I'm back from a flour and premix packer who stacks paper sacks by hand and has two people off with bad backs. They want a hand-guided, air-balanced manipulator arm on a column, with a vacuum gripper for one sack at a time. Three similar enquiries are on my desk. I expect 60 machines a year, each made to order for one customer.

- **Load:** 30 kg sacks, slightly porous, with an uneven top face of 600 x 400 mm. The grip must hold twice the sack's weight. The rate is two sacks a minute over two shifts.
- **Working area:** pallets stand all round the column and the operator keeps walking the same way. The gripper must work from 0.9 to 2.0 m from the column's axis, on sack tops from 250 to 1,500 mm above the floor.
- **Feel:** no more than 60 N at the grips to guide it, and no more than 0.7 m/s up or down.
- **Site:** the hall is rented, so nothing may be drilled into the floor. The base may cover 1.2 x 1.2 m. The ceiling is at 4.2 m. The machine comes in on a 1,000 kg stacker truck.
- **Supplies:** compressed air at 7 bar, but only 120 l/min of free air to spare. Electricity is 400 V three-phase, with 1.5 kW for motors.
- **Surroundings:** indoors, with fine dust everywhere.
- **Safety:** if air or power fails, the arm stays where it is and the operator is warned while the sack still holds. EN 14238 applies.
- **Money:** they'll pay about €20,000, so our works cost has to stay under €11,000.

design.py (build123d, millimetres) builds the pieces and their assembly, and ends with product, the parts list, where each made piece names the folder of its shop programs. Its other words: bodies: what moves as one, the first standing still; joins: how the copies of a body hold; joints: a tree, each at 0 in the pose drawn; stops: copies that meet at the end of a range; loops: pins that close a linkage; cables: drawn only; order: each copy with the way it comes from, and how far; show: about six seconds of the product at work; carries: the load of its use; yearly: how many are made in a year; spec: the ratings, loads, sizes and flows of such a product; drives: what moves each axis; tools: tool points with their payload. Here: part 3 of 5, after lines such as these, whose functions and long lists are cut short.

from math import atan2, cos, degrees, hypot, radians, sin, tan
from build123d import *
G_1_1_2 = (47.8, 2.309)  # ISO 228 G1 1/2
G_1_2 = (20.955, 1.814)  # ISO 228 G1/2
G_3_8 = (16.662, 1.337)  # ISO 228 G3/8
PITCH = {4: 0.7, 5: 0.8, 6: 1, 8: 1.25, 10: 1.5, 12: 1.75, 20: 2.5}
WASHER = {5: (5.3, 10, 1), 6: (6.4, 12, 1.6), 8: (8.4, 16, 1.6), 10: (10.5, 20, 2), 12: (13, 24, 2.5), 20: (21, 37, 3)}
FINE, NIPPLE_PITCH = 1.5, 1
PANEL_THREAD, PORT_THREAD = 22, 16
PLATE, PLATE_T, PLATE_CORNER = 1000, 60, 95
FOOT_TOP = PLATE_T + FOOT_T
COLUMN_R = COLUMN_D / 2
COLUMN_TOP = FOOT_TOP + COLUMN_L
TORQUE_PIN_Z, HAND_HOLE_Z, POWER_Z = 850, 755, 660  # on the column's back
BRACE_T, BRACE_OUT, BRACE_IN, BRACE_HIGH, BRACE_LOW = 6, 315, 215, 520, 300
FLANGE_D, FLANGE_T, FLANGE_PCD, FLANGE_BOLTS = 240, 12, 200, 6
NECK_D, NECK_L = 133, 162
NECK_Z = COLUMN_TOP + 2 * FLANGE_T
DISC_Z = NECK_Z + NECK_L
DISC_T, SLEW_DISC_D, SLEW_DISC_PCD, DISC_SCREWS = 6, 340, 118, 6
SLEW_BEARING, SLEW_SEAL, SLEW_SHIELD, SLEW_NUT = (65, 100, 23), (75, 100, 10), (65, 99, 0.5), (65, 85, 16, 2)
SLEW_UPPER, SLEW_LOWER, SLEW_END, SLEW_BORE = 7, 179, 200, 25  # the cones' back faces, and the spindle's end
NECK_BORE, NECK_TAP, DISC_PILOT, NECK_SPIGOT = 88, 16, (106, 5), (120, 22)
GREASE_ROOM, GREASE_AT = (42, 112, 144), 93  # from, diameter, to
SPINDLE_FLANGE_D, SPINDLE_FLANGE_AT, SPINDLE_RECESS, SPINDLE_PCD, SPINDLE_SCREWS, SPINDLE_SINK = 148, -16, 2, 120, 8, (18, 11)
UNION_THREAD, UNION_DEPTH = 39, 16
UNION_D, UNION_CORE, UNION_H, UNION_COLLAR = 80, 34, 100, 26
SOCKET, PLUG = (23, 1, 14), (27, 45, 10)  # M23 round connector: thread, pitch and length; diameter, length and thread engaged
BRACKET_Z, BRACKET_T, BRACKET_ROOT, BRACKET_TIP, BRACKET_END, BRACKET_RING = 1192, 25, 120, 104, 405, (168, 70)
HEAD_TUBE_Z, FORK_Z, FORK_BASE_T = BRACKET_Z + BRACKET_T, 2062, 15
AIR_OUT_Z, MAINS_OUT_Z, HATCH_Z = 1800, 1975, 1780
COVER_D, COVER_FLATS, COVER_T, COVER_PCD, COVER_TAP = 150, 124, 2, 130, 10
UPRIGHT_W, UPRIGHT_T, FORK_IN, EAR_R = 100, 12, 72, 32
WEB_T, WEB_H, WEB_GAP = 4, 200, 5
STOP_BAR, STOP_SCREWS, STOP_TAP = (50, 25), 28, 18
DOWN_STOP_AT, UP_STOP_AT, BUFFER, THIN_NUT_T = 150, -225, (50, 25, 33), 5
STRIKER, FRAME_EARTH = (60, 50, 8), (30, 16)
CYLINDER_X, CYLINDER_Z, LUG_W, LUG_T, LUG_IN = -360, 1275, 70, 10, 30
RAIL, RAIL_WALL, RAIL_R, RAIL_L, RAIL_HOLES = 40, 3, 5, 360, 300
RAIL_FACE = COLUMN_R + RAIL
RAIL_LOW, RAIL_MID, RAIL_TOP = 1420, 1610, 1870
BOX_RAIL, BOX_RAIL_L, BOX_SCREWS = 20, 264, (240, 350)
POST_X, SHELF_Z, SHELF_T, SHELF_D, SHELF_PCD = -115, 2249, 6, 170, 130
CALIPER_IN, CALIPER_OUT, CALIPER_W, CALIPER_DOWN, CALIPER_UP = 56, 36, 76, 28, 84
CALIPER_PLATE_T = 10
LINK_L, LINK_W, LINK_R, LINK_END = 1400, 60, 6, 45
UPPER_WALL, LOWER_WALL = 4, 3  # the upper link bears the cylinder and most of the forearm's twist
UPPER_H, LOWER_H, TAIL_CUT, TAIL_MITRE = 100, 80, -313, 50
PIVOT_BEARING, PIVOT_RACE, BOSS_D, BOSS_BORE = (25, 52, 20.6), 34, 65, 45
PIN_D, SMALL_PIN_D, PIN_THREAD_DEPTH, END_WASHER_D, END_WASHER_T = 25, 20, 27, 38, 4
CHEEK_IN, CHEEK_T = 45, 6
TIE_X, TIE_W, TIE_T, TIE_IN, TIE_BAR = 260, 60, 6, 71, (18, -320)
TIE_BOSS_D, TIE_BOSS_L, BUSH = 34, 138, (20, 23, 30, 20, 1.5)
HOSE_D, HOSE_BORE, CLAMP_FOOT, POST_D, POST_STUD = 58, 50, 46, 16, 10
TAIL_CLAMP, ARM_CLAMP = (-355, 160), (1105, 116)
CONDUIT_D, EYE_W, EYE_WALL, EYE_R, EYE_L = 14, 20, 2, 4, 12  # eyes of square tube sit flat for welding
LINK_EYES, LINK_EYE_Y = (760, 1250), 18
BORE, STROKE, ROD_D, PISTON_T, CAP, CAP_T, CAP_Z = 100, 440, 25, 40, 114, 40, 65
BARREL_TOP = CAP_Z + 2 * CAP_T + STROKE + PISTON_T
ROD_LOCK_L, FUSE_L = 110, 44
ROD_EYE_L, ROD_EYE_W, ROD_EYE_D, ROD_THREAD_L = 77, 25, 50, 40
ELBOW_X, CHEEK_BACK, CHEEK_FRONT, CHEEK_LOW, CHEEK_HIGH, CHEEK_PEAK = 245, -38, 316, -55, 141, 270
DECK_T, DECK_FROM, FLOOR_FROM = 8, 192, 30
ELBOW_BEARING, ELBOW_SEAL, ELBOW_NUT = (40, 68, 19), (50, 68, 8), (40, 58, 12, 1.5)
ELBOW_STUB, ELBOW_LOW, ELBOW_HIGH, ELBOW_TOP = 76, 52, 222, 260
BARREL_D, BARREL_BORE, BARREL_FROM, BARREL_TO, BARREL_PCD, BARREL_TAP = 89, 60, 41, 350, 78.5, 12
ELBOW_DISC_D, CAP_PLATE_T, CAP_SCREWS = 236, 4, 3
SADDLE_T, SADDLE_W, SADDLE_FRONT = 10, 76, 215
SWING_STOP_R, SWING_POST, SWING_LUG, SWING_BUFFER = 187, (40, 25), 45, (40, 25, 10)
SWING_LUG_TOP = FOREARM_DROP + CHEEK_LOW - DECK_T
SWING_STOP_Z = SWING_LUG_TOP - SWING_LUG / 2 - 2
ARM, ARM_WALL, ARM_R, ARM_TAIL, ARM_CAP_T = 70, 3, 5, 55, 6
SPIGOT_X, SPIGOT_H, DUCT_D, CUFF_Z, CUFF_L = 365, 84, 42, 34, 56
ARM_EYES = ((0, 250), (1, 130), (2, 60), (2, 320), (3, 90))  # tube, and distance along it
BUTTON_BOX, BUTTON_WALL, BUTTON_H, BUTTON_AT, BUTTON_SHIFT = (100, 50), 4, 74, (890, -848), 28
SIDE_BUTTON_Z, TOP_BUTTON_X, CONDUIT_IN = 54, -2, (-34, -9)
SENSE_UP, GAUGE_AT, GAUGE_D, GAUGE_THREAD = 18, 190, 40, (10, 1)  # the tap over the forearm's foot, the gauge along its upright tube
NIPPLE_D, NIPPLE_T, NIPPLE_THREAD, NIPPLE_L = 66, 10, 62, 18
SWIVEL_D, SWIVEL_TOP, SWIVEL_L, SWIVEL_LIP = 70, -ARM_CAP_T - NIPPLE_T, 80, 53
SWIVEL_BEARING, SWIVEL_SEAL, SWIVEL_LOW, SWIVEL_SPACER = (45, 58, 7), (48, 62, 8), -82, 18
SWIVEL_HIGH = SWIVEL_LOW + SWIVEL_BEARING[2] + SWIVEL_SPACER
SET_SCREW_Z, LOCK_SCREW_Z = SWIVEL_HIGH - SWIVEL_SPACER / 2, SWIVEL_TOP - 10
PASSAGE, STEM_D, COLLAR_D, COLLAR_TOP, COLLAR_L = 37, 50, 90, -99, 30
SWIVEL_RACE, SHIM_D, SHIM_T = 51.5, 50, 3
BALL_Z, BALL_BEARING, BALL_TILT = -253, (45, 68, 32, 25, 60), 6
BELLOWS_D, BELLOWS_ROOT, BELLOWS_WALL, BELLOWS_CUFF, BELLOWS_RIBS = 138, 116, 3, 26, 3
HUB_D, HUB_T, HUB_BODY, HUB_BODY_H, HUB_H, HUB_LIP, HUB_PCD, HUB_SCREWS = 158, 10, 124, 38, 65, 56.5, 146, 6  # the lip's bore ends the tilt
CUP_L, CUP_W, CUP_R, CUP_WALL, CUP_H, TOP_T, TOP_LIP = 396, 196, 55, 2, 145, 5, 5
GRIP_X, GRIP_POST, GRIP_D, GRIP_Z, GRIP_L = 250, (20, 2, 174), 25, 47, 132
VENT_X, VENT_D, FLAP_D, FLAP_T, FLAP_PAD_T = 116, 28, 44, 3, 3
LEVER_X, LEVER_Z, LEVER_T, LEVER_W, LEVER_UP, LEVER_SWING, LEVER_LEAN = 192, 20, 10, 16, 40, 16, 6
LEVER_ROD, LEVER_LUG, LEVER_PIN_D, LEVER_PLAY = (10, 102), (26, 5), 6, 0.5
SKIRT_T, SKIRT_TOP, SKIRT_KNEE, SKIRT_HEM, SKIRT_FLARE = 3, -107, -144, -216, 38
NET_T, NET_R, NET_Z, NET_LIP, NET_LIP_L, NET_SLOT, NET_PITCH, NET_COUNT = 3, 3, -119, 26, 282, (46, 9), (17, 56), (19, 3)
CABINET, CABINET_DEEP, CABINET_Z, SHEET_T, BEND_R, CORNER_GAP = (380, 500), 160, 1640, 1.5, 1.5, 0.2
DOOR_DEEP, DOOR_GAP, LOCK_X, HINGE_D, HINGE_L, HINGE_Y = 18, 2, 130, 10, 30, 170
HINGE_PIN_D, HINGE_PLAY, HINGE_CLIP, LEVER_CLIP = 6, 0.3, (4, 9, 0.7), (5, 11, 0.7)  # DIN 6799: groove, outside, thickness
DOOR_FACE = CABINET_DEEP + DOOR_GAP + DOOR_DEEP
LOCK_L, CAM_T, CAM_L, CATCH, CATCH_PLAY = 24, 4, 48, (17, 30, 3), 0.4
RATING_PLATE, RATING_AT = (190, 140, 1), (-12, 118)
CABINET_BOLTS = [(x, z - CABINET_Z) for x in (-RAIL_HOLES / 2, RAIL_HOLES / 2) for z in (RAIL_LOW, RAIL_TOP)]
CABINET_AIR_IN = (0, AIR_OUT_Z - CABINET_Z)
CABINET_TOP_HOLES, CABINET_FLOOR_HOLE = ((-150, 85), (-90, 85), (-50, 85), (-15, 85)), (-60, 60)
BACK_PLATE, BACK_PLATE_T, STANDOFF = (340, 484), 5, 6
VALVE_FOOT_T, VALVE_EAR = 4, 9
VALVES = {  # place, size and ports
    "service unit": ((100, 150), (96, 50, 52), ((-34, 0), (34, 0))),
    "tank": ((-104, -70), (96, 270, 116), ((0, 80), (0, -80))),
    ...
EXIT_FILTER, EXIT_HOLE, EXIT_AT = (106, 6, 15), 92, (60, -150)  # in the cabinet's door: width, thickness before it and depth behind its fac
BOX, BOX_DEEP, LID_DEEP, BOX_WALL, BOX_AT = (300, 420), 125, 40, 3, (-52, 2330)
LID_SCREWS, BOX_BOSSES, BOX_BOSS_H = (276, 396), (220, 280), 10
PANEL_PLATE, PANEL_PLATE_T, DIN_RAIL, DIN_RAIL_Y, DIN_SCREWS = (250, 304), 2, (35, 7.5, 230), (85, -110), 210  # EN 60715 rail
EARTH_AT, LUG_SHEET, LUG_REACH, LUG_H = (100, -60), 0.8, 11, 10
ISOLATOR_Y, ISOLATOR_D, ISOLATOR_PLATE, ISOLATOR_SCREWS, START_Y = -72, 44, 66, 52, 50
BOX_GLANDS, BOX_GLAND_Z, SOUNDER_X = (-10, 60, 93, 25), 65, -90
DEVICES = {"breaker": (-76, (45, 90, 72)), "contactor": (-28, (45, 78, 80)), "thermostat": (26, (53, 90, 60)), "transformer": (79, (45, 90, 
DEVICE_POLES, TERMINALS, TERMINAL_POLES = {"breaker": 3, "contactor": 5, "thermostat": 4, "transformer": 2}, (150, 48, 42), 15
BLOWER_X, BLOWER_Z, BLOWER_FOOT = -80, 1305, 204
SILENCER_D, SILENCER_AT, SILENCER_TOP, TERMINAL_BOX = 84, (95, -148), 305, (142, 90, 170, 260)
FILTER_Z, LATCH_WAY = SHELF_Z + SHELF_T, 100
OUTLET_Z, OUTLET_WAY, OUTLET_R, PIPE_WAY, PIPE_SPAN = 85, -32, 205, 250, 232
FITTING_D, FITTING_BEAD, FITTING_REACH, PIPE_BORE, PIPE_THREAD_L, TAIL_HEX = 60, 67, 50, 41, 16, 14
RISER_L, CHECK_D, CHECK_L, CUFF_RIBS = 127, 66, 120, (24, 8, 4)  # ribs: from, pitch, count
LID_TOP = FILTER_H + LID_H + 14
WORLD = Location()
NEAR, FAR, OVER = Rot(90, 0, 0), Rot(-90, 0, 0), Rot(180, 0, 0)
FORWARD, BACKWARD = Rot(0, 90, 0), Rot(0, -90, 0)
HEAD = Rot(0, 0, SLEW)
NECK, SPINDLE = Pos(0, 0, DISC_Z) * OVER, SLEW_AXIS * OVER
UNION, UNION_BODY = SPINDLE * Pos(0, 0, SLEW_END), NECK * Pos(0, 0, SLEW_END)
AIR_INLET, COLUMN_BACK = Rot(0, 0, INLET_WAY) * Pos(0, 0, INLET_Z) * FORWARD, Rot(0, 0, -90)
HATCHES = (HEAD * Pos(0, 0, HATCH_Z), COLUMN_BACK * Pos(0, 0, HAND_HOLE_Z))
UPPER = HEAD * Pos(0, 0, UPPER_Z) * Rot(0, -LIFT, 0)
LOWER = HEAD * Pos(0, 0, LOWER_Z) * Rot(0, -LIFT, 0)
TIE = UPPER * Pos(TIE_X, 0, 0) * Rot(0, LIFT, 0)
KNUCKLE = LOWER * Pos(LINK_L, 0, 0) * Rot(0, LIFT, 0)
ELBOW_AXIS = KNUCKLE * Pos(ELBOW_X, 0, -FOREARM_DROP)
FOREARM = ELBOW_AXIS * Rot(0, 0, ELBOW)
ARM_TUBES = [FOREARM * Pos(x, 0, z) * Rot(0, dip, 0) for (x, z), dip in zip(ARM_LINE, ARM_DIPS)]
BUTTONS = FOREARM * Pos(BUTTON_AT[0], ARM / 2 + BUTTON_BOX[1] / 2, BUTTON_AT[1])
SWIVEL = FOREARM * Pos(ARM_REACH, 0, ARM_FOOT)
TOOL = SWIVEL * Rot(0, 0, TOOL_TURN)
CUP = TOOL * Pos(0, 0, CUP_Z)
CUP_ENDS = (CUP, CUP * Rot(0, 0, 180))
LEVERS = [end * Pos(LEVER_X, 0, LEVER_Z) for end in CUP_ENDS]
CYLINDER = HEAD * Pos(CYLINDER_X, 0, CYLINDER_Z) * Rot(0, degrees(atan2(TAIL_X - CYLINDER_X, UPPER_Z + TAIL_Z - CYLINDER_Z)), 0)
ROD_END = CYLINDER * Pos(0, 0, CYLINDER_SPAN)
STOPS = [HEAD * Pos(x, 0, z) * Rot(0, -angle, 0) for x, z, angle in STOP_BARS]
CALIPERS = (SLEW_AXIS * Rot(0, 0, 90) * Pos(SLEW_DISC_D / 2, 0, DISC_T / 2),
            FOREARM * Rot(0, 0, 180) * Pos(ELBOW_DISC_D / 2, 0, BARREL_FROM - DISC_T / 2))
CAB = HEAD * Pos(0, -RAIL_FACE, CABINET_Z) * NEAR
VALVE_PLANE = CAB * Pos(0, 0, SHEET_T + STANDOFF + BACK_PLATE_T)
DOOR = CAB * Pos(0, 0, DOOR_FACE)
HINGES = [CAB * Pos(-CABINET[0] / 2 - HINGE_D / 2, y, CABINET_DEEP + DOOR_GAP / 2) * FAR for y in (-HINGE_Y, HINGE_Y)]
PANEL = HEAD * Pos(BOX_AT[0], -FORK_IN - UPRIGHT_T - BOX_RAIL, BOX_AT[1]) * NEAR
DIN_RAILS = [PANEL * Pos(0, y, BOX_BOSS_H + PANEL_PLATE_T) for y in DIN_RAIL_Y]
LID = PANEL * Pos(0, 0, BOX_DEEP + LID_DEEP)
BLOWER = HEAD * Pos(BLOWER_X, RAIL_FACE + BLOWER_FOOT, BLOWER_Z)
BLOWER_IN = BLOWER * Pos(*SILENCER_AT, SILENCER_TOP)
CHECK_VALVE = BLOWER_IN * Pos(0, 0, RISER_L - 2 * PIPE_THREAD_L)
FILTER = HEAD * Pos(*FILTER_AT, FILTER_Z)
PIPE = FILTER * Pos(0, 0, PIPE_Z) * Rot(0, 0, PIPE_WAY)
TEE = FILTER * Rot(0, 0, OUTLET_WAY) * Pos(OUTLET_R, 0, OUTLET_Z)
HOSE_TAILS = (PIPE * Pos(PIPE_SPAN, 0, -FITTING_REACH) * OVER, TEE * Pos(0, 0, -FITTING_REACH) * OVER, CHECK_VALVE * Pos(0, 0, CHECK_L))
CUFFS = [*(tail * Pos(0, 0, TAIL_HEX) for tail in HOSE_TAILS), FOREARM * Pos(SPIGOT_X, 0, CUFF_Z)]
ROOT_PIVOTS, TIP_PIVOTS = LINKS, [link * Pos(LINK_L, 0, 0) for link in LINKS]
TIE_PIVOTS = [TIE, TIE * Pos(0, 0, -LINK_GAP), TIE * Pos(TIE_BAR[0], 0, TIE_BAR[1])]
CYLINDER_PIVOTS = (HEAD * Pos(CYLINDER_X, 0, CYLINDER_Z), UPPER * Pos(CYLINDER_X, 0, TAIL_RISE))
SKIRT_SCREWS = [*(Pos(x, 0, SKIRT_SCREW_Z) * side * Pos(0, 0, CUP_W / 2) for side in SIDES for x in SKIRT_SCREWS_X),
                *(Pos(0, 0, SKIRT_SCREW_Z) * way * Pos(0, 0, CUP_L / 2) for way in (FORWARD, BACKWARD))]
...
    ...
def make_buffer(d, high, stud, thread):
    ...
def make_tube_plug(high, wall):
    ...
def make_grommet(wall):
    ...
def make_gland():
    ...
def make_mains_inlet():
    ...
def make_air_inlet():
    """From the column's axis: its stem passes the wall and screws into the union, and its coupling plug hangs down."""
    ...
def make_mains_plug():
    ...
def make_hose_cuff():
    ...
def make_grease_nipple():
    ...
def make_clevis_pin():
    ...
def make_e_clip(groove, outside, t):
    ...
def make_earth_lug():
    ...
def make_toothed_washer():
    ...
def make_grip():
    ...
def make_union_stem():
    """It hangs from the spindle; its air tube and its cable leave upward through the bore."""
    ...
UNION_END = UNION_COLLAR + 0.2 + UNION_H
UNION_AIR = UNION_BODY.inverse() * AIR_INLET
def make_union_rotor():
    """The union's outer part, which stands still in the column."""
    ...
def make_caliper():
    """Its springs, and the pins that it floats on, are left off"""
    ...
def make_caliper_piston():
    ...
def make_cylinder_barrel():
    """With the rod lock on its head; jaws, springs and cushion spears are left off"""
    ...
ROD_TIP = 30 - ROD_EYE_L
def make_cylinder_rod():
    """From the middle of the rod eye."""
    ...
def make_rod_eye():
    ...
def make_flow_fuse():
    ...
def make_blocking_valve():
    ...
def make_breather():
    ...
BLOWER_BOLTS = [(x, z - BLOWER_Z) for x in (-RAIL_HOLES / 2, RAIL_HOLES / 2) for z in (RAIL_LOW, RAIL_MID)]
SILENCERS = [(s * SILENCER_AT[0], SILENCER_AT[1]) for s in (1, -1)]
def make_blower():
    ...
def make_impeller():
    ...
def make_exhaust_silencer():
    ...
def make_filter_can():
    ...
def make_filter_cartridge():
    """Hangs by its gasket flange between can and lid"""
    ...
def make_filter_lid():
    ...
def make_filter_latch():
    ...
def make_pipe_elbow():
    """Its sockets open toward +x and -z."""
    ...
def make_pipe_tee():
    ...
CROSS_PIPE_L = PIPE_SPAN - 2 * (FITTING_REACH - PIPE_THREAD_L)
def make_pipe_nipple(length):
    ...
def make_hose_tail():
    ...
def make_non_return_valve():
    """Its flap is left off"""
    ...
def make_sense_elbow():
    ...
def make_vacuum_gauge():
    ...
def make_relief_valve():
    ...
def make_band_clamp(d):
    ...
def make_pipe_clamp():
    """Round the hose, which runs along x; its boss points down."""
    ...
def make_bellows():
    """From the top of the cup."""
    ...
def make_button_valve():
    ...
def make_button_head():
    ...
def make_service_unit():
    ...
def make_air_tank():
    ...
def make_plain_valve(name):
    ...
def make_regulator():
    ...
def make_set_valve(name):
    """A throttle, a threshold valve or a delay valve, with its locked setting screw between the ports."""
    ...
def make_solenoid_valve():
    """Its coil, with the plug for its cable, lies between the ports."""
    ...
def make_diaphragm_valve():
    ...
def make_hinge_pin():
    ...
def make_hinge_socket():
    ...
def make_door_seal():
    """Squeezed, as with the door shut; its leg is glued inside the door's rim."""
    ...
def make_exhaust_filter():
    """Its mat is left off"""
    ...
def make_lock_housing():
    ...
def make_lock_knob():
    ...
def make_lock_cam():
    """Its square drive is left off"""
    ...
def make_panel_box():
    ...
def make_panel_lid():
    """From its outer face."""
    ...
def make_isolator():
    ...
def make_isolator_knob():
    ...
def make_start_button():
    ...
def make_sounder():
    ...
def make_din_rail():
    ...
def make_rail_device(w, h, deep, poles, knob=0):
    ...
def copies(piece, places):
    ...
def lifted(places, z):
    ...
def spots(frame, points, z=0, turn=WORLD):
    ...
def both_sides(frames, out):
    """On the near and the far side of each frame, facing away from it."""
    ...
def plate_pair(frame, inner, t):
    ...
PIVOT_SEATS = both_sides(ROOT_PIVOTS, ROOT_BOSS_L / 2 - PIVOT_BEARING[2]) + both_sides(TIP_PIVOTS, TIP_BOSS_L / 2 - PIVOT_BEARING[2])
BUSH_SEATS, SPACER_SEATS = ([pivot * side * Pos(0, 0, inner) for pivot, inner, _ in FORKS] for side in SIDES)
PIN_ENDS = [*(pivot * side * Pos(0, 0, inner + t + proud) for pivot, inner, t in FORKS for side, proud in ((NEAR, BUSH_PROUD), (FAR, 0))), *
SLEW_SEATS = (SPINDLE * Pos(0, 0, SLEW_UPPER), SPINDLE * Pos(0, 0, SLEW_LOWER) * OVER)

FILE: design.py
ELBOW_SEATS = (FOREARM * Pos(0, 0, ELBOW_LOW), FOREARM * Pos(0, 0, ELBOW_HIGH + ELBOW_BEARING[2]) * OVER)
SWIVEL_SEATS = lifted([SWIVEL], SWIVEL_LOW) + lifted([SWIVEL], SWIVEL_HIGH)
FLANGE_FACES = spots(WORLD, FLANGE_HOLES, NECK_Z) + spots(WORLD, FLANGE_HOLES, COLUMN_TOP, OVER)
CALIPER_BOLTS = spots(CALIPERS[0], CALIPER_HOLES, CALIPER_UP + CALIPER_PLATE_T) + spots(CALIPERS[1], CALIPER_HOLES, -CALIPER_DOWN - SADDLE_T, OVER)
CABINET_SEATS = spots(CAB, CABINET_BOLTS, SHEET_T + STANDOFF + BACK_PLATE_T)
BLOWER_SEATS = [BLOWER * Pos(x, 5 - BLOWER_FOOT, z) * FAR for x, z in BLOWER_BOLTS]
SHELF_SEATS = spots(FILTER, SHELF_HOLES, -SHELF_T, OVER)
RAIL_NUTS = spots(CAB, CABINET_BOLTS, -RAIL_WALL, OVER) + [seat * Pos(0, 0, -5 - RAIL_WALL) * OVER for seat in BLOWER_SEATS]
TIE_SEATS = both_sides(TIE_PIVOTS, TIE_IN + TIE_T)
PANEL_SEATS = spots(PANEL, corners(*BOX_SCREWS), BOX_WALL)
BUTTON_SEATS = (BUTTONS * Pos(TOP_BUTTON_X, 0, BUTTON_H + BUTTON_WALL), BUTTONS * Pos(BUTTON_SHIFT, BUTTON_BOX[1] / 2, SIDE_BUTTON_Z) * FAR)
CYLINDER_PORTS = [CYLINDER * Pos(0, -CAP / 2, z) * NEAR for z in (BARREL_TOP - CAP_T / 2, CAP_Z + CAP_T / 2)]
BLOCKING_VALVE = CYLINDER_PORTS[0] * Pos(0, 0, FUSE_L)
MAINS_INLET, TORQUE_SEAT = (Pos(0, COLUMN_R, z) * FAR for z in (POWER_Z, TORQUE_PIN_Z))
MAINS_PLUG = UNION_BODY * Pos(0, 0, UNION_END + SOCKET[2])
SWING_STOP = FOREARM * Pos(SWING_STOP_R, 0, SWING_STOP_Z)
SWING_BUFFERS = both_sides([SWING_STOP], SWING_POST[1] / 2)
SENSE_TAP = ARM_TUBES[4] * Pos(arm_cuts(4)[0] - SENSE_UP, ARM / 2, 0) * FAR
SOUNDER = PANEL * Pos(SOUNDER_X, -BOX[1] / 2, BOX_GLAND_Z) * NEAR
TUBE_GLANDS = [HEAD * Pos(0, -COLUMN_R, z) * NEAR for z in (AIR_OUT_Z, MAINS_OUT_Z)]
CABINET_GROMMETS = [CAB * Pos(*CABINET_AIR_IN, 0) * OVER, *(CAB * Pos(x, CABINET[1] / 2, z) * FAR for x, z in CABINET_TOP_HOLES),
                    CAB * Pos(CABINET_FLOOR_HOLE[0], -CABINET[1] / 2, CABINET_FLOOR_HOLE[1]) * NEAR]
GLANDS = [PANEL * Pos(x, -BOX[1] / 2, BOX_GLAND_Z) * NEAR for x in BOX_GLANDS]
LINK_EYE_PLACES = [UPPER * Pos(x, LINK_EYE_Y, (UPPER_H + EYE_W) / 2) * FORWARD for x in LINK_EYES]
ARM_EYE_PLACES = [ARM_TUBES[k] * Pos(x, (ARM + EYE_W) / 2, 0) * FORWARD for k, x in ARM_EYES]
STRIKERS = (LOWER * Pos(DOWN_STOP_AT, 0, -LOWER_H / 2) * OVER, UPPER * Pos(UP_STOP_AT, 0, -UPPER_H / 2) * OVER)
CLAMPS = [UPPER * Pos(x, 0, z) for x, z in (TAIL_CLAMP, ARM_CLAMP)]
EARTHS = (PANEL * Pos(*EARTH_AT, BOX_BOSS_H + PANEL_PLATE_T), HEAD * Pos(0, 0, FORK_Z) * NEAR * Pos(*FRAME_EARTH, FORK_IN + UPRIGHT_T))
ISOLATOR_SEATS = spots(LID * Pos(0, ISOLATOR_Y, 0), corners(ISOLATOR_SCREWS, ISOLATOR_SCREWS))
LOCK = DOOR * Pos(LOCK_X, 0, 0)
BALL = TOOL * Pos(0, 0, BALL_Z)
VALVE_PLACES = {name: VALVE_PLANE * Pos(*at, 0) for name, (at, _, _) in VALVES.items()}
DEVICE_PLACES = {name: DIN_RAILS[0] * Pos(x, 0, 0) for name, (x, _) in DEVICES.items()}
SKIRT_SEATS = [CUP * place for place in SKIRT_SCREWS]
SKIRT_NUTS = [CUP * place * Pos(0, 0, -CUP_WALL - NET_T * (abs(place.position.X) < NET_LIP_L / 2)) * OVER for place in SKIRT_SCREWS]

if __name__ == "__main__":
    assembly = Compound(children=[
        # Base and column
        WORLD * make_ballast_plate(),  # Ballast plate-1
        Pos(0, 0, PLATE_T) * make_foot(),  # Foot-1
        Pos(0, 0, FOOT_TOP) * make_column(),  # Column-1
        *copies(make_brace(), [Rot(0, 0, 45 + 90 * k) * Pos(0, BRACE_T / 2, FOOT_TOP) * NEAR for k in range(4)]),  # Brace
        *copies(make_flange(), [Pos(0, 0, COLUMN_TOP + k * FLANGE_T) for k in range(2)]),  # Flange
        *copies(make_ring(*WASHER[20]), spots(WORLD, ANCHORS, FOOT_TOP)),  # Washer M20
        *copies(make_hex_bolt(20, 70), spots(WORLD, ANCHORS, FOOT_TOP + WASHER[20][2])),  # Foot bolt
        AIR_INLET * make_air_inlet(),  # Air inlet-1
        MAINS_INLET * make_mains_inlet(),  # Mains inlet-1
        NECK * make_neck(),  # Neck-1
        *copies(make_ring(*WASHER[12]), FLANGE_FACES),  # Washer M12
        *copies(make_hex_bolt(12, 45), lifted(FLANGE_FACES[:FLANGE_BOLTS], WASHER[12][2])),  # Flange bolt
        *copies(make_nut(12, 18, 10.8), lifted(FLANGE_FACES[FLANGE_BOLTS:], WASHER[12][2])),  # Flange nut
        Pos(0, 0, DISC_Z) * make_slew_disc(),  # Slew disc-1
        *copies(make_button_screw(6, 20), spots(WORLD, SLEW_DISC_HOLES, DISC_Z + DISC_T)),  # Slew disc screw
        # Slew bearing
        NECK * Pos(0, 0, -DISC_PILOT[1]) * make_shaft_seal(*SLEW_SEAL),  # Slew seal-1
        *copies(make_taper_cone(SLEW_BEARING), SLEW_SEATS),  # Slew cone
        *copies(make_taper_cup(SLEW_BEARING), SLEW_SEATS),  # Slew cup
        SPINDLE * make_slew_spindle(),  # Slew spindle-1
        *copies(make_cap_screw(10, 40), spots(SPINDLE, SPINDLE_HOLES, SPINDLE_FLANGE_AT - SPINDLE_SINK[1])),  # Spindle screw
        SPINDLE * Pos(0, 0, SLEW_LOWER) * make_ring(*SLEW_SHIELD),  # Slew shield-1
        SPINDLE * Pos(0, 0, SLEW_LOWER + SLEW_SHIELD[2]) * make_lock_nut(*SLEW_NUT),  # Slew nut-1
        UNION * make_union_stem(),  # Union stem-1
        UNION_BODY * make_union_rotor(),  # Union rotor-1
        MAINS_PLUG * make_mains_plug(),  # Mains plug-1
        TORQUE_SEAT * make_nut(8, 13, 6.8),  # Torque nut-1
        TORQUE_SEAT * Pos(0, 0, 6.8) * make_hex_bolt(8, 55),  # Torque screw-1
        *copies(make_hatch(), HATCHES),  # Hatch
        *copies(make_button_screw(4, 6), [seat for hatch in HATCHES for seat in spots(hatch * BACKWARD, HATCH_HOLES, COLUMN_R + COVER_T)]),  # Hatch screw
        # Turning head
        HEAD * Pos(0, 0, HEAD_TUBE_Z) * make_head_tube(),  # Head tube-1
        HEAD * Pos(0, 0, FORK_Z - FORK_BASE_T) * make_fork_base(),  # Fork base-1
        HEAD * Pos(0, 0, FORK_Z) * make_fork_cover(),  # Fork cover-1
        *copies(make_button_screw(5, 10), spots(HEAD, COVER_HOLES, FORK_Z + COVER_T)),  # Cover screw
        *copies(make_upright(), plate_pair(HEAD * Pos(0, 0, FORK_Z), FORK_IN, UPRIGHT_T)),  # Upright
        HEAD * Pos(UPRIGHT_W / 2 - WEB_T, 0, FORK_Z + WEB_GAP + WEB_H / 2) * FORWARD * make_fork_web(),  # Fork web-1
        *copies(make_stop_bar(), STOPS),  # Stop bar
        *copies(make_nut(10, 16, THIN_NUT_T), [stop * OVER * Pos(0, 0, STOP_BAR[1] / 2) for stop in STOPS]),  # Buffer nut
        *copies(make_buffer(*BUFFER, 10), lifted(STOPS, STOP_BAR[1] / 2)),  # Lift buffer
        *copies(make_cap_screw(8, 25), [end * Pos(s * STOP_SCREWS / 2, 0, 0) for end in both_sides(STOPS, FORK_IN + UPRIGHT_T) for s in (-1, 1)]),  # Stop screw
        HEAD * Pos(0, 0, BRACKET_Z) * make_cylinder_bracket(),  # Cylinder bracket-1
        *copies(make_cylinder_lug(), plate_pair(CYLINDER_PIVOTS[0], LUG_IN, LUG_T)),  # Cylinder lug
        CALIPERS[0] * Pos(0, 0, CALIPER_UP) * make_caliper_bracket(),  # Caliper bracket-1

        *copies(make_rail(), [*(HEAD * Pos(0, RAIL / 2 - RAIL_FACE, z) * NEAR for z in (RAIL_LOW, RAIL_TOP)), *(HEAD * Pos(BLOWER_X, RAIL_FACE - RAIL / 2, z) * FAR for z in (RAIL_LOW, RAIL_MID)), HEAD * Pos(0, RAIL_FACE - RAIL / 2, RAIL_TOP) * OVER]),  # Rail
        *copies(make_panel_rail(), spots(PANEL, [(0, -BOX_SCREWS[1] / 2), (0, BOX_SCREWS[1] / 2)], -BOX_RAIL / 2)),  # Panel rail
        HEAD * Pos(POST_X, RAIL_FACE - RAIL / 2, SHELF_Z - POST_L) * make_filter_post(),  # Filter post-1
        FILTER * Pos(0, 0, -SHELF_T) * make_filter_shelf(),  # Filter shelf-1
        HEAD * Pos(POST_X - SHELF_T / 2, RAIL_FACE, SHELF_Z) * Rot(0, 0, 90) * NEAR * make_shelf_rib(),  # Shelf rib-1
        # Brakes
        *copies(make_caliper(), CALIPERS),  # Caliper
        *copies(make_caliper_piston(), CALIPERS),  # Caliper piston
        *copies(make_ring(*WASHER[8]), CALIPER_BOLTS + CABINET_SEATS + BLOWER_SEATS + SHELF_SEATS),  # Washer M8
        *copies(make_hex_bolt(8, 25), lifted(CALIPER_BOLTS + BLOWER_SEATS, WASHER[8][2])),  # Bolt M8x25
        *copies(make_hex_bolt(8, 30), lifted(CABINET_SEATS, WASHER[8][2])),  # Bolt M8x30
        *copies(make_nylon_nut(8, 13, 6.8, 2.4), RAIL_NUTS),  # Rail nut
        *copies(make_hex_bolt(8, 20), lifted(SHELF_SEATS, WASHER[8][2])),  # Bolt M8x20
        # Parallelogram
        UPPER * make_upper_link(),  # Upper link-1
        LOWER * make_lower_link(),  # Lower link-1
        *copies(make_root_boss(), [pivot * NEAR for pivot in ROOT_PIVOTS]),  # Root boss
        *copies(make_tip_boss(), [pivot * NEAR for pivot in TIP_PIVOTS]),  # Tip boss
        *copies(make_tie_boss(), [pivot * NEAR for pivot in TIE_PIVOTS[:2]]),  # Tie boss
        *copies(make_tail_plate(), plate_pair(CYLINDER_PIVOTS[1], LUG_IN, LUG_T)),  # Tail plate
        *copies(make_striker(), STRIKERS),  # Striker
        UPPER * Pos(TAIL_CLAMP[0], 0, UPPER_H / 2) * make_tail_post(),  # Tail post-1
        UPPER * Pos(ARM_CLAMP[0], 0, UPPER_H / 2) * make_arm_post(),  # Arm post-1
        *copies(make_pipe_clamp(), CLAMPS),  # Pipe clamp
        *copies(make_conduit_eye(), LINK_EYE_PLACES + ARM_EYE_PLACES),  # Conduit eye
        UPPER * Pos(LINK_L + LINK_END, 0, 0) * FORWARD * make_tube_plug(UPPER_H, UPPER_WALL),  # Upper plug-1
        *copies(make_tube_plug(LOWER_H, LOWER_WALL), [LOWER * Pos(LINK_L + LINK_END, 0, 0) * FORWARD, LOWER * Pos(-LINK_END, 0, 0) * BACKWARD]),  # Lower plug
        *copies(make_ball_bearing_ring(PIVOT_BEARING, True, PIVOT_RACE), PIVOT_SEATS),  # Pivot inner ring
        *copies(make_ball_bearing_ring(PIVOT_BEARING, False, PIVOT_RACE), PIVOT_SEATS),  # Pivot outer ring
        *copies(make_root_sleeve(), [pivot * NEAR for pivot in ROOT_PIVOTS]),  # Root sleeve
        *copies(make_tip_sleeve(), [pivot * NEAR for pivot in TIP_PIVOTS]),  # Tip sleeve
        *copies(make_pivot_spacer(), SPACER_SEATS),  # Pivot spacer
        *copies(make_root_bush(), BUSH_SEATS[:2]),  # Root bush
        *copies(make_tip_bush(), BUSH_SEATS[2:]),  # Tip bush
        *copies(make_root_pin(), [pivot * NEAR for pivot in ROOT_PIVOTS]),  # Root pin
        *copies(make_tip_pin(), [pivot * NEAR for pivot in TIP_PIVOTS]),  # Tip pin
        *copies(make_end_washer(), PIN_ENDS),  # End washer
        *copies(make_button_screw(10, 25), lifted(PIN_ENDS, END_WASHER_T)),  # Pin screw
        *copies(make_flanged_bush(), both_sides(TIE_PIVOTS[:2], TIE_BOSS_L / 2)),  # Tie bush
        *copies(make_tie_pin(), [pivot * NEAR for pivot in TIE_PIVOTS]),  # Tie pin
        *copies(make_tie_plate(), plate_pair(TIE, TIE_IN, TIE_T)),  # Tie plate
        *copies(make_ring(*WASHER[10]), TIE_SEATS),  # Washer M10
        *copies(make_hex_bolt(10, 30), lifted(TIE_SEATS, WASHER[10][2])),  # Tie bolt
        # Lift cylinder
        CYLINDER * make_cylinder_barrel(),  # Cylinder barrel-1
        ROD_END * make_cylinder_rod(),  # Cylinder rod-1
        ROD_END * Pos(0, 0, -ROD_EYE_L - 10) * make_nut(20, 30, 10),  # Rod nut-1
        ROD_END * make_rod_eye(),  # Rod eye-1
        *copies(make_cylinder_pin(), [pivot * NEAR for pivot in CYLINDER_PIVOTS]),  # Cylinder pin
        *copies(make_eye_spacer(), both_sides(CYLINDER_PIVOTS[1:], (LUG_IN + ROD_EYE_W / 2) / 2)),  # Eye spacer
        CYLINDER_PORTS[0] * make_flow_fuse(),  # Flow fuse-1
        BLOCKING_VALVE * make_blocking_valve(),  # Blocking valve-1
        CYLINDER_PORTS[1] * make_breather(),  # Breather-1
        # Elbow
        *copies(make_elbow_cheek(), plate_pair(KNUCKLE, CHEEK_IN, CHEEK_T)),  # Elbow cheek
        KNUCKLE * Pos(CHEEK_FRONT - DECK_T, 0, (CHEEK_HIGH + CHEEK_LOW) / 2) * FORWARD * make_elbow_front(),  # Elbow front-1
        KNUCKLE * Pos(ELBOW_X, 0, CHEEK_HIGH) * make_elbow_deck(),  # Elbow deck-1
        KNUCKLE * Pos(ELBOW_X, 0, CHEEK_LOW - DECK_T) * make_elbow_floor(),  # Elbow floor-1
        ELBOW_AXIS * Rot(0, 0, 180) * Pos(SWING_STOP_R, 0, SWING_LUG_TOP - SWING_LUG / 2) * make_swing_lug(),  # Swing lug-1
        ELBOW_AXIS * make_elbow_housing(),  # Elbow housing-1
        ELBOW_AXIS * Pos(0, 0, BARREL_FROM - DISC_T) * make_elbow_disc(),  # Elbow disc-1
        *copies(make_cap_screw(5, 16), spots(ELBOW_AXIS, BARREL_HOLES, BARREL_FROM - DISC_T, OVER)),  # Elbow disc screw
        ELBOW_AXIS * Pos(0, 0, BARREL_TO) * make_elbow_cap(),  # Elbow cap-1
        *copies(make_button_screw(5, 12), spots(ELBOW_AXIS, CAP_HOLES, BARREL_TO + CAP_PLATE_T)),  # Cap screw
        *copies(make_grease_nipple(), [ELBOW_AXIS * Pos(0, 0, BARREL_TO + CAP_PLATE_T), NECK * Pos(0, -NECK_D / 2, GREASE_AT) * NEAR]),  # Grease nipple
        ELBOW_AXIS * Pos(0, 0, BARREL_FROM + 1) * make_shaft_seal(*ELBOW_SEAL),  # Elbow seal-1
        *copies(make_taper_cone(ELBOW_BEARING), ELBOW_SEATS),  # Elbow cone
        *copies(make_taper_cup(ELBOW_BEARING), ELBOW_SEATS),  # Elbow cup
        FOREARM * Pos(0, 0, ELBOW_HIGH + ELBOW_BEARING[2]) * make_lock_nut(*ELBOW_NUT),  # Elbow nut-1
        # Forearm
        FOREARM * make_elbow_spindle(),  # Elbow spindle-1
        FOREARM * make_elbow_saddle(),  # Elbow saddle-1
        SWING_STOP * make_saddle_lug(),  # Saddle lug-1
        *copies(make_buffer(*SWING_BUFFER, 10), SWING_BUFFERS),  # Swing buffer
        ARM_TUBES[0] * make_forearm_root(),  # Forearm root-1
        ARM_TUBES[1] * make_forearm_knee(),  # Forearm knee-1
        ARM_TUBES[2] * make_forearm_drop(),  # Forearm drop-1
        ARM_TUBES[3] * make_forearm_crank(),  # Forearm crank-1
        ARM_TUBES[4] * make_forearm_foot(),  # Forearm foot-1
        ARM_TUBES[0] * BACKWARD * make_forearm_cap(),  # Forearm cap-1
        SWIVEL * Pos(0, 0, -ARM_CAP_T) * make_forearm_end(),  # Forearm end-1
        SWIVEL * Pos(0, 0, -ARM_CAP_T) * make_swivel_nipple(),  # Swivel nipple-1
        FOREARM * Pos(SPIGOT_X, 0, 0) * make_hose_spigot(),  # Hose spigot-1
        BUTTONS * make_button_box(),  # Button box-1
        BUTTONS * Pos(0, 0, BUTTON_H) * make_button_top(),  # Button top-1
        BUTTONS * Pos(*CONDUIT_IN, BUTTON_H + BUTTON_WALL) * make_grommet(BUTTON_WALL),  # Box grommet-1
        *copies(make_button_valve(), BUTTON_SEATS),  # Button valve
        *copies(make_button_head(), BUTTON_SEATS),  # Button head
        SENSE_TAP * make_sense_elbow(),  # Sense elbow-1
        ARM_TUBES[2] * Pos(GAUGE_AT, 0, -ARM / 2) * OVER * make_vacuum_gauge(),  # Vacuum gauge-1
        # Swivel
        SWIVEL * make_swivel_housing(),  # Swivel housing-1
        SWIVEL * Pos(0, 0, SWIVEL_TOP - SWIVEL_L + 1) * make_shaft_seal(*SWIVEL_SEAL),  # Swivel seal-1
        *copies(make_ball_bearing_ring(SWIVEL_BEARING, True, SWIVEL_RACE), SWIVEL_SEATS),  # Swivel inner ring
        *copies(make_ball_bearing_ring(SWIVEL_BEARING, False, SWIVEL_RACE), SWIVEL_SEATS),  # Swivel outer ring
        SWIVEL * Pos(0, 0, SET_SCREW_Z) * make_swivel_spacer(),  # Swivel spacer-1
        SWIVEL * Pos(SWIVEL_BEARING[1] / 2 - 0.1 + 6, 0, SET_SCREW_Z) * FORWARD * make_set_screw(6, 6),  # Set screw-1
        SWIVEL * Pos(-NIPPLE_THREAD / 2 - 4, 0, LOCK_SCREW_Z) * BACKWARD * make_set_screw(4, 4),  # Lock screw-1
        TOOL * make_swivel_spindle(),  # Swivel spindle-1
        TOOL * Pos(0, 0, SHIM_Z + SHIM_T / 2) * make_swivel_shim(),  # Swivel shim-1
        *copies(make_retaining_ring(), [TOOL * Pos(0, 0, z) for z in (UPPER_RING_Z, LOWER_RING_Z)]),  # Retaining ring
        BALL * make_ball_inner(),  # Ball inner-1
        BALL * make_ball_outer(),  # Ball outer-1
        CUP * make_bellows(),  # Bellows-1
        *copies(make_band_clamp(COLLAR_D + 2 * BELLOWS_WALL), [TOOL * Pos(0, 0, COLLAR_TOP - BELLOWS_CUFF + 4), CUP * Pos(0, 0, HUB_H - BELLOWS_CUFF + 6)]),  # Bellows clamp
        # Suction head
        CUP * make_tool_flange(),  # Tool flange-1
        CUP * Pos(0, 0, BALL_SPACER_L / 2) * make_ball_spacer(),  # Ball spacer-1
        CUP * make_flange_gasket(),  # Flange gasket-1
        *copies(make_cap_screw(5, 16), spots(CUP, HUB_HOLES, HUB_T)),  # Flange screw
        CUP * Pos(0, 0, -TOP_T) * make_cup_top(),  # Cup top-1
        CUP * Pos(0, 0, -TOP_T - CUP_H) * make_cup_wall(),  # Cup wall-1
        *copies(make_handle_half(), lifted(CUP_ENDS, HANDLE_Z)),  # Handle half
        *copies(make_grip_post(), [end * Pos(GRIP_X, 0, 0) for end in CUP_ENDS]),  # Grip post
        *copies(make_grip(), [end * Pos(GRIP_X, 0, GRIP_Z) for end in CUP_ENDS]),  # Grip
        *copies(make_lever_lug(), [lug for lever in LEVERS for lug in plate_pair(lever, LEVER_T / 2 + LEVER_PLAY, LEVER_LUG[1])]),  # Lever lug
        *copies(make_lever(), [lever * NEAR * Pos(0, 0, -LEVER_T / 2) for lever in LEVERS]),  # Lever
        *copies(make_lever_rod(), [lever * Pos(0, 0, LEVER_UP) * Rot(0, -LEVER_LEAN, 0) for lever in LEVERS]),  # Lever rod
        *copies(make_flap(), [end * Pos(VENT_X, 0, FLAP_PAD_T) for end in CUP_ENDS]),  # Flap
        *copies(make_flap_pad(), [end * Pos(VENT_X, 0, 0) for end in CUP_ENDS]),  # Flap pad
        *copies(make_clevis_pin(), [lever * NEAR * Pos(0, 0, LEVER_T / 2 + LEVER_PLAY + LEVER_LUG[1]) for lever in LEVERS]),  # Lever pin
        *copies(make_e_clip(*LEVER_CLIP), [lever * FAR * Pos(0, 0, LEVER_T / 2 + LEVER_PLAY + LEVER_LUG[1] + 0.28) for lever in LEVERS]),  # Lever clip
        CUP * make_skirt(),  # Skirt-1
        CUP * Pos(0, 0, NET_Z) * OVER * make_net(),  # Net-1
        *copies(make_ring(*WASHER[5]), lifted(SKIRT_SEATS, SKIRT_T)),  # Washer M5
        *copies(make_button_screw(5, 16), lifted(SKIRT_SEATS[:-2], SKIRT_T + WASHER[5][2])),  # Skirt screw
        *copies(make_button_screw(5, 12), lifted(SKIRT_SEATS[-2:], SKIRT_T + WASHER[5][2])),  # Skirt end screw
        *copies(make_nylon_nut(5, 8, 4.7, 1.5), SKIRT_NUTS),  # Skirt nut
        # Pneumatic cabinet
        CAB * make_cabinet(),  # Cabinet-1
        CAB * Pos(CABINET[0] / 2 - SHEET_T, 0, DOOR_FACE - LOCK_L + CATCH_PLAY) * make_door_catch(),  # Door catch-1
        *copies(make_grommet(SHEET_T), CABINET_GROMMETS),  # Cabinet grommet
        *copies(make_hinge_pin(), HINGES),  # Hinge pin
        *copies(make_hinge_socket(), HINGES),  # Hinge socket
        *copies(make_e_clip(*HINGE_CLIP), lifted(HINGES, HINGE_L + HINGE_PLAY)),  # Hinge clip
        DOOR * OVER * make_door(),  # Door-1
        DOOR * OVER * make_door_seal(),  # Door seal-1
        DOOR * Pos(*EXIT_AT, 0) * make_exhaust_filter(),  # Exhaust filter-1
        DOOR * Pos(*RATING_AT, 0) * make_rating_plate(),  # Rating plate-1
        LOCK * make_lock_housing(),  # Lock housing-1
        LOCK * make_lock_knob(),  # Lock knob-1
        LOCK * Pos(0, 0, -LOCK_L - 0.2 - CAM_T) * make_lock_cam(),  # Lock cam-1
        LOCK * Pos(0, 0, -LOCK_L - 0.2 - CAM_T) * OVER * make_cap_screw(5, 12),  # Cam screw-1
        *copies(make_nut(PANEL_THREAD, 27, 5), [LOCK * Pos(0, 0, -SHEET_T) * OVER, LID * Pos(0, START_Y, -BOX_WALL) * OVER, *(seat * Pos(0, 0, -BUTTON_WALL) * OVER for seat in BUTTON_SEATS),
                                                 SOUNDER * Pos(0, 0, -BOX_WALL) * OVER]),  # Panel nut
        *copies(make_ring(8.4, 16, STANDOFF), spots(CAB, CABINET_BOLTS, SHEET_T)),  # Standoff
        VALVE_PLANE * Pos(0, 0, -BACK_PLATE_T) * make_back_plate(),  # Back plate-1
        VALVE_PLACES["service unit"] * make_service_unit(),  # Service unit-1
        VALVE_PLACES["tank"] * make_air_tank(),  # Air tank-1
        VALVE_PLACES["manifold"] * make_plain_valve("manifold"),  # Manifold-1
        *copies(make_regulator(), [VALVE_PLACES["empty regulator"], VALVE_PLACES["load regulator"]]),  # Regulator
        *copies(make_plain_valve("selector"), [VALVE_PLACES["selector"], VALVE_PLACES["lock valve"]]),  # Pilot valve
        *copies(make_set_valve("inlet throttle"), [VALVE_PLACES["inlet throttle"], VALVE_PLACES["exhaust throttle"]]),  # Throttle
        VALVE_PLACES["threshold"] * make_set_valve("threshold"),  # Threshold valve-1
        VALVE_PLACES["delay"] * make_set_valve("delay"),  # Delay valve-1
        VALVE_PLACES["solenoid"] * make_solenoid_valve(),  # Solenoid valve-1
        VALVE_PLACES["booster"] * make_plain_valve("booster"),  # Booster-1
        VALVE_PLACES["diaphragm"] * make_diaphragm_valve(),  # Diaphragm valve-1
        *copies(make_cap_screw(4, 10), spots(VALVE_PLANE, VALVE_SCREWS, VALVE_FOOT_T)),  # Valve screw
        # Pump panel
        PANEL * make_panel_box(),  # Panel box-1
        *copies(make_ring(*WASHER[6]), PANEL_SEATS),  # Washer M6
        *copies(make_cap_screw(6, 16), lifted(PANEL_SEATS, WASHER[6][2])),  # Panel screw
        *copies(make_gland(), GLANDS + TUBE_GLANDS),  # Gland
        PANEL * Pos(0, 0, BOX_BOSS_H) * make_panel_plate(),  # Panel plate-1
        *copies(make_toothed_washer(), EARTHS),  # Earth lock washer
        *copies(make_earth_lug(), lifted(EARTHS, LUG_SHEET)),  # Earth lug
        *copies(make_cap_screw(5, 10), lifted(EARTHS, 2 * LUG_SHEET)),  # Earth screw
        EARTHS[0] * Pos(0, 0, -PANEL_PLATE_T) * OVER * make_nut(5, 8, 4.7),  # Earth nut-1
        *copies(make_din_rail(), DIN_RAILS),  # DIN rail
        *copies(make_button_screw(4, 8), spots(PANEL, DIN_HOLES, BOX_BOSS_H + PANEL_PLATE_T + 1)),  # Rail screw
        *copies(make_button_screw(4, 10), spots(PANEL, corners(*BOX_BOSSES), BOX_BOSS_H + PANEL_PLATE_T)),  # Screw M4x10
        *copies(make_button_screw(4, 12), lifted(ISOLATOR_SEATS, 6)),  # Isolator screw
        *copies(make_nut(4, 7, 3.2), spots(PANEL, DIN_HOLES, BOX_BOSS_H, OVER) + [seat * Pos(0, 0, -BOX_WALL) * OVER for seat in ISOLATOR_SEATS]),  # Nut M4
        DEVICE_PLACES["breaker"] * make_rail_device(*DEVICES["breaker"][1], DEVICE_POLES["breaker"], 26),  # Motor breaker-1
        DEVICE_PLACES["contactor"] * make_rail_device(*DEVICES["contactor"][1], DEVICE_POLES["contactor"]),  # Contactor-1
        DEVICE_PLACES["thermostat"] * make_rail_device(*DEVICES["thermostat"][1], DEVICE_POLES["thermostat"], 32),  # Thermostat-1
        DEVICE_PLACES["transformer"] * make_rail_device(*DEVICES["transformer"][1], DEVICE_POLES["transformer"]),  # Transformer-1
        DIN_RAILS[1] * make_rail_device(*TERMINALS, TERMINAL_POLES),  # Terminals-1
        LID * make_panel_lid(),  # Panel lid-1
        *copies(make_cap_screw(5, 30), spots(LID, corners(*LID_SCREWS), 18 - LID_DEEP)),  # Lid screw
        LID * Pos(0, ISOLATOR_Y, 0) * make_isolator(),  # Isolator-1
        LID * Pos(0, ISOLATOR_Y, 0) * make_isolator_knob(),  # Isolator knob-1
        LID * Pos(0, START_Y, 0) * make_start_button(),  # Start button-1
        SOUNDER * make_sounder(),  # Sounder-1
        # Blower, filter and pipework
        BLOWER * make_blower(),  # Blower-1
        BLOWER * make_impeller(),  # Impeller-1
        BLOWER * Pos(*SILENCERS[1], SILENCER_TOP) * make_exhaust_silencer(),  # Exhaust silencer-1
        FILTER * make_filter_can(),  # Filter can-1
        FILTER * make_filter_cartridge(),  # Filter cartridge-1
        FILTER * make_filter_lid(),  # Filter lid-1
        *copies(make_filter_latch(), [FILTER * Rot(0, 0, a) for a in (LATCH_WAY, LATCH_WAY + 180)]),  # Filter latch
        *copies(make_pipe_nipple(RISER_L), [FILTER * Pos(0, 0, LID_TOP - PIPE_THREAD_L), BLOWER_IN * Pos(0, 0, -PIPE_THREAD_L)]),  # Riser
        CHECK_VALVE * make_non_return_valve(),  # Non-return valve-1
        *copies(make_pipe_elbow(), [PIPE, PIPE * Pos(PIPE_SPAN, 0, 0) * Rot(0, 0, 180)]),  # Pipe elbow
        PIPE * Pos(FITTING_REACH - PIPE_THREAD_L, 0, 0) * FORWARD * make_pipe_nipple(CROSS_PIPE_L),  # Cross pipe-1
        TEE * make_pipe_tee(),  # Pipe tee-1
        TEE * Pos(0, 0, FITTING_REACH) * make_relief_valve(),  # Relief valve-1
        *copies(make_hose_tail(), HOSE_TAILS),  # Hose tail
        *copies(make_hose_cuff(), CUFFS),  # Hose cuff
        *copies(make_band_clamp(HOSE_D), lifted(CUFFS, 8)),  # Hose clamp
    ])


# ---- The product
def at(frame, x=0, y=0, z=0):
    return [round(v, 3) for v in (frame * Pos(x, y, z)).position]


def way(frame, x=0, y=0, z=0):
    return [round(v, 6) for v in ((frame * Pos(x, y, z)).position - frame.position).normalized()]


def named(name, first=1, last=None, step=1):
    return [f"{name}-{k}" for k in range(first, (last or first) + 1, step)]


def ones(*names):
    return [f"{name}-1" for name in names]


def thread(male, d, pitch, start, end):
    return {"male": male, "d": d, "pitch": pitch, "from": list(start), "to": list(end)}


def upright_threads(male, d, z0, z1, points=((0, 0),), pitch=None):
    return [thread(male, d, pitch or PITCH[d], (x, y, z0), (x, y, z1)) for x, y in points]


def made(name, material, finish=None, **more):
    return name, {"folder": name.lower().replace(" ", "_"), "material": material, **({"finish": finish} if finish else {}), **more}


def bought(name, sold_as, finish=None, material=None, grams=None, **more):
    return name, {"bought": sold_as, **{k: v for k, v in (("finish", finish), ("material", material), ("grams", grams)) if v}, **more}


S235, S355, C45, DC01 = "mild steel S235", "structural steel S355", "steel C45", "steel DC01"
BLUE, RED, BLACK, ZINC = "#0a78c2 paint", "#d3180f paint", "black paint", "zinc steel"  # RAL 5015 and RAL 3020
HOSE_GREY, BOX_GREY = "#787d88 plastic", "#b4bbb8 plastic"
PIPE_MALE = upright_threads(True, G_1_1_2[0], -PIPE_THREAD_L, 0, pitch=G_1_1_2[1])
PIPE_SOCKET = {d: thread(False, *G_1_1_2, [v * FITTING_REACH for v in d], [v * (FITTING_REACH - PIPE_THREAD_L - 3) for v in d]) for d in ((1, 0, 0), (-1, 0, 0), (0, 0, 1), (0, 0, -1))}
OUTLET = Rot(0, 0, OUTLET_WAY) * Pos(0, 0, OUTLET_Z)
CYLINDER_NAME = "pneumatic cylinder ISO 15552, 100 x 440, low friction, 10 bar, cushioned, with spring-applied rod lock 5 kN, rear eye and extended rod"
BLOWER_NAME = "side-channel blower with induction motor 400 V 1500 W, 200 m3/h, 200 mbar, with thermal contact"
FILTER_NAME = "vacuum filter G1 1/2, 280 x 560, polyester cartridge"
UNION_NAME = "rotary union G3/8 10 bar with 4-way slip ring 400 V 16 A"
CALIPER_NAME = "floating disc brake caliper, spring-applied 1500 N, released by its pneumatic cylinder, bore 63, 5.5 bar"
PIVOT_NAME = "sealed double-row angular contact ball bearing 3205, 25 x 52 x 20.6"

PIECES = dict([
    *(made(name, S235, BLUE) for name in (
        "Ballast plate", "Foot", "Brace", "Fork cover", "Fork web", "Caliper bracket", "Rail", "Panel rail", "Filter post", "Filter shelf", "Shelf rib", "Tie plate", "Tail post", "Arm post",
        "Conduit eye", "Hatch", "Striker", "Elbow cap", "Forearm cap", "Forearm end", "Hose spigot", "Button box", "Button top", "Door catch")),

    *(made(name, S355, BLUE) for name in (
        "Column", "Flange", "Neck", "Head tube", "Fork base", "Upright", "Cylinder bracket", "Cylinder lug", "Upper link", "Lower link", "Root boss", "Tip boss",
        "Tie boss", "Tail plate", "Elbow cheek", "Elbow front", "Elbow deck", "Elbow floor", "Swing lug", "Elbow housing", "Elbow saddle", "Saddle lug",
        "Forearm root", "Forearm knee", "Forearm drop", "Forearm crank", "Forearm foot")),
    *(made(name, S235, RED) for name in ("Cup top", "Handle half", "Grip post", "Lever lug", "Lever", "Flap")),
    made("Slew spindle", C45, BLUE), made("Elbow spindle", S355),
    *(made(name, C45, "blackened steel") for name in ("Root pin", "Tip pin", "Cylinder pin", "Pivot spacer", "Root bush", "Tip bush", "Swivel spindle", "Swivel shim")),
    *(made(name, S235, ZINC) for name in ("Slew disc", "Elbow disc", "End washer", "Root sleeve", "Tip sleeve", "Eye spacer", "Swivel spacer")),
    made("Stop bar", S355, BLUE, threads=upright_threads(False, 10, STOP_BAR[1] / 2, -STOP_BAR[1] / 2)),
    made("Tie pin", "stainless steel 304"), made("Lever rod", S355, BLACK), made("Cup wall", DC01, RED), made("Cabinet", DC01, BLUE), made("Door", DC01, BLUE),
    made("Swivel nipple", S355, BLUE, threads=upright_threads(True, NIPPLE_THREAD, -NIPPLE_T - NIPPLE_L, -NIPPLE_T - 3, pitch=FINE)),
    made("Swivel housing", C45, "blackened steel", threads=upright_threads(False, NIPPLE_THREAD, SWIVEL_TOP, SWIVEL_THREAD_FOOT, pitch=FINE)),
    made("Tool flange", "aluminium 6061-T6", "aluminium"), made("Flange gasket", "rubber NBR", "black rubber"), made("Flap pad", "foam", "black rubber"),
    made("Ball spacer", "aluminium 6061-T6", "aluminium"),
    made("Skirt", "rubber NR", "#c9bba6 rubber"), made("Net", "stainless steel 304"), made("Rating plate", "aluminium 5052-H32", "white paint"),
    made("Back plate", "aluminium 6061-T6", "aluminium"), made("Panel plate", "galvanised steel DX51D", ZINC),
    *(bought(f"Washer M{d}", f"ISO7089 M{d}") for d in WASHER),
    *(bought(*pair, ZINC) for pair in (
        ("Foot bolt", "ISO4017 M20x70"), ("Flange bolt", "ISO4017 M12x45"), ("Flange nut", "ISO4032 M12"), ("Slew disc screw", "ISO7380 M6x20"), ("Spindle screw", "ISO4762 M10x40"), ("Torque screw", "ISO4017 M8x55"),
        ("Torque nut", "ISO4032 M8"), ("Hatch screw", "ISO7380 M4x6"), ("Bolt M8x30", "ISO4017 M8x30"), ("Rail nut", "ISO7040 M8"), ("Lock screw", "ISO4026 M4x4"),
        ("Skirt end screw", "ISO7380 M5x12"), ("Isolator screw", "ISO7380 M4x12"), ("Nut M4", "ISO4032 M4"),
        ("Cover screw", "ISO7380 M5x10"), ("Buffer nut", "ISO4035 M10"), ("Stop screw", "ISO4762 M8x25"), ("Bolt M8x25", "ISO4017 M8x25"), ("Bolt M8x20", "ISO4017 M8x20"),
        ("Pin screw", "ISO7380 M10x25"), ("Tie bolt", "ISO4017 M10x30"), ("Rod nut", "ISO4035 M20x1.5"), ("Elbow disc screw", "ISO4762 M5x16"),
        ("Cap screw", "ISO7380 M5x12"), ("Set screw", "ISO4026 M6x6"), ("Flange screw", "ISO4762 M5x16"), ("Skirt screw", "ISO7380 M5x16"), ("Skirt nut", "ISO7040 M5"),
        ("Lever clip", "DIN6799 5"), ("Hinge clip", "DIN6799 4"), ("Cam screw", "ISO4762 M5x12"), ("Valve screw", "ISO4762 M4x10"), ("Panel screw", "ISO4762 M6x16"), ("Rail screw", "ISO7380 M4x8"),
        ("Screw M4x10", "ISO7380 M4x10"), ("Lid screw", "ISO4762 M5x30"), ("Earth screw", "ISO4762 M5x10"), ("Earth nut", "ISO4032 M5"))),
    bought("Earth lock washer", "toothed lock washer DIN 6797 A 5.3", ZINC, "steel"), bought("Earth lug", "crimp ring lug M5, 2.5 mm2, angled", "tin", "copper"),
    bought("Gland", "GLAND M16"), bought("Pivot inner ring", PIVOT_NAME, "steel", "steel", 65), bought("Pivot outer ring", PIVOT_NAME, "steel", "steel", 115),
    bought("Air inlet", "swivel elbow G3/8 with long stem and air coupling plug, 10 bar", "nickel", "brass", 130, threads=upright_threads(True, G_3_8[0], UNION_D / 2 - 11, UNION_D / 2 + 4, pitch=G_3_8[1])),
    bought("Mains plug", "keyed round plug M23, 3+PE, 400 V 16 A", "nickel", "zinc", 80, threads=upright_threads(False, SOCKET[0], -PLUG[2], 0, pitch=SOCKET[1])),
    bought("Mains inlet", "mains inlet plug 3+PE, 400 V 16 A, metal shell bonded to PE, M22x1.5", "nickel", "brass", 110, threads=upright_threads(True, PANEL_THREAD, -10, 0, pitch=FINE)),
    bought("Slew seal", "shaft seal 75 x 100 x 10", "black rubber", "rubber NBR", 55), bought("Elbow seal", "shaft seal 50 x 68 x 8", "black rubber", "rubber NBR", 20),
    bought("Swivel seal", "shaft seal 48 x 62 x 8", "black rubber", "rubber NBR", 15),
    bought("Slew cone", "taper roller bearing 32013, 65 x 100 x 23, cone with rollers", "steel", "steel", 420), bought("Slew cup", "taper roller bearing 32013, 65 x 100 x 23, cup", "steel", "steel", 210),
    bought("Slew shield", "steel sealing ring for a taper roller bearing, 65 x 99", ZINC, "steel", 18),
    bought("Elbow cone", "taper roller bearing 32008, 40 x 68 x 19, cone with rollers", "steel", "steel", 180), bought("Elbow cup", "taper roller bearing 32008, 40 x 68 x 19, cup", "steel", "steel", 90),
    bought("Swivel inner ring", "sealed ball bearing 6809, 45 x 58 x 7", "steel", "steel", 18), bought("Swivel outer ring", "sealed ball bearing 6809, 45 x 58 x 7", "steel", "steel", 22),
    bought("Ball inner", "spherical plain bearing GE45, 45 x 68 x 32", "steel", "steel", 230), bought("Ball outer", "spherical plain bearing GE45, 45 x 68 x 32", "steel", "steel", 200),
    bought("Slew nut", "self-locking bearing nut M65x2, 85 x 16", "steel", "steel", 280, threads=upright_threads(False, SLEW_NUT[0], 0, SLEW_NUT[2], pitch=SLEW_NUT[3])),
    bought("Elbow nut", "self-locking bearing nut M40x1.5, 58 x 12", "steel", "steel", 110, threads=upright_threads(False, ELBOW_NUT[0], 0, ELBOW_NUT[2], pitch=ELBOW_NUT[3])),
    bought("Retaining ring", "retaining ring clip DIN 471 45", "blackened steel", "spring steel", 8, flexible=True),
    bought("Union stem", UNION_NAME, "steel", "steel", 900, threads=upright_threads(True, UNION_THREAD, -UNION_DEPTH, 0, pitch=FINE)),
    bought("Union rotor", UNION_NAME, "aluminium", "aluminium", 900,
           threads=[thread(False, *G_3_8, at(UNION_AIR, z=UNION_D / 2), at(UNION_AIR, z=UNION_D / 2 - 14)), *upright_threads(True, SOCKET[0], UNION_END + SOCKET[2], UNION_END, pitch=SOCKET[1])]),
    bought("Lift buffer", "polyurethane buffer 50 x 25, 90 Shore A, M10 steel stud", "black rubber", "TPU", 110, threads=upright_threads(True, 10, -BUFFER[2], 0)),
    bought("Swing buffer", "polyurethane buffer 40 x 25, 70 Shore A, M10 steel stud", "black rubber", "TPU", 65, threads=upright_threads(True, 10, -SWING_BUFFER[2], 0)),
    bought("Cabinet grommet", "rubber grommet 20, wall 1.5", "black rubber", "rubber", 2), bought("Box grommet", "rubber grommet 20, wall 4", "black rubber", "rubber", 3),
    bought("Caliper", CALIPER_NAME, "#22241f paint", "aluminium", 1700,
           threads=upright_threads(False, 8, CALIPER_UP, CALIPER_UP - 20, CALIPER_HOLES) + upright_threads(False, 8, -CALIPER_DOWN, 20 - CALIPER_DOWN, CALIPER_HOLES)),
    bought("Caliper piston", CALIPER_NAME, "steel", "steel", 450),
    bought("Pipe clamp", "pipe clamp 60 with M10 boss", BLUE, "steel", 130, threads=upright_threads(False, 10, -CLAMP_FOOT, POST_STUD + 3 - CLAMP_FOOT)),
    bought("Upper plug", "ribbed tube plug 100 x 60", "black plastic", "LDPE", 25), bought("Lower plug", "ribbed tube plug 80 x 60", "black plastic", "LDPE", 20),
    bought("Tie bush", "flanged plain bush 20 x 23 x 21.5, bronze with PTFE", "bronze", "phosphor bronze", 20),
    bought("Cylinder barrel", CYLINDER_NAME, BLUE, "aluminium", 9000,
           threads=[thread(False, *G_1_2, (0, -CAP / 2, z), (0, 16 - CAP / 2, z)) for z in (BARREL_TOP - CAP_T / 2, CAP_Z + CAP_T / 2)]),
    bought("Cylinder rod", CYLINDER_NAME, "chrome", "steel", 4100, threads=upright_threads(True, 20, ROD_TIP, ROD_TIP - ROD_THREAD_L - 4, pitch=FINE)),
    bought("Rod eye", "rod eye ISO 8139, M20x1.5", ZINC, "steel", 380, threads=upright_threads(False, 20, -ROD_EYE_L, ROD_TIP + 4, pitch=FINE)),
    bought("Flow fuse", "hose-burst valve G1/2, 10 bar, shuts at 700 l/min", "aluminium", "aluminium", 70,
           threads=upright_threads(True, G_1_2[0], -12, 0, pitch=G_1_2[1]) + upright_threads(False, G_1_2[0], FUSE_L, FUSE_L - 16, pitch=G_1_2[1])),
    bought("Blocking valve", "piloted blocking valve G1/2, 10 bar, shut without pilot air", "black plastic", "brass", 220, threads=upright_threads(True, G_1_2[0], -12, 0, pitch=G_1_2[1])),
    bought("Breather", "sintered bronze silencer G1/2", "bronze", "brass", 40, threads=upright_threads(True, G_1_2[0], -12, 0, pitch=G_1_2[1])),
    bought("Grease nipple", "grease nipple DIN 71412 M8x1", ZINC, "steel", 6, threads=upright_threads(True, 8, -5, 0, pitch=NIPPLE_PITCH)),
    bought("Button valve", "latching push-button valve 3/2, M22x1.5, 10 bar", "black plastic", "brass", 70, threads=upright_threads(True, PANEL_THREAD, -10, 0, pitch=FINE)),
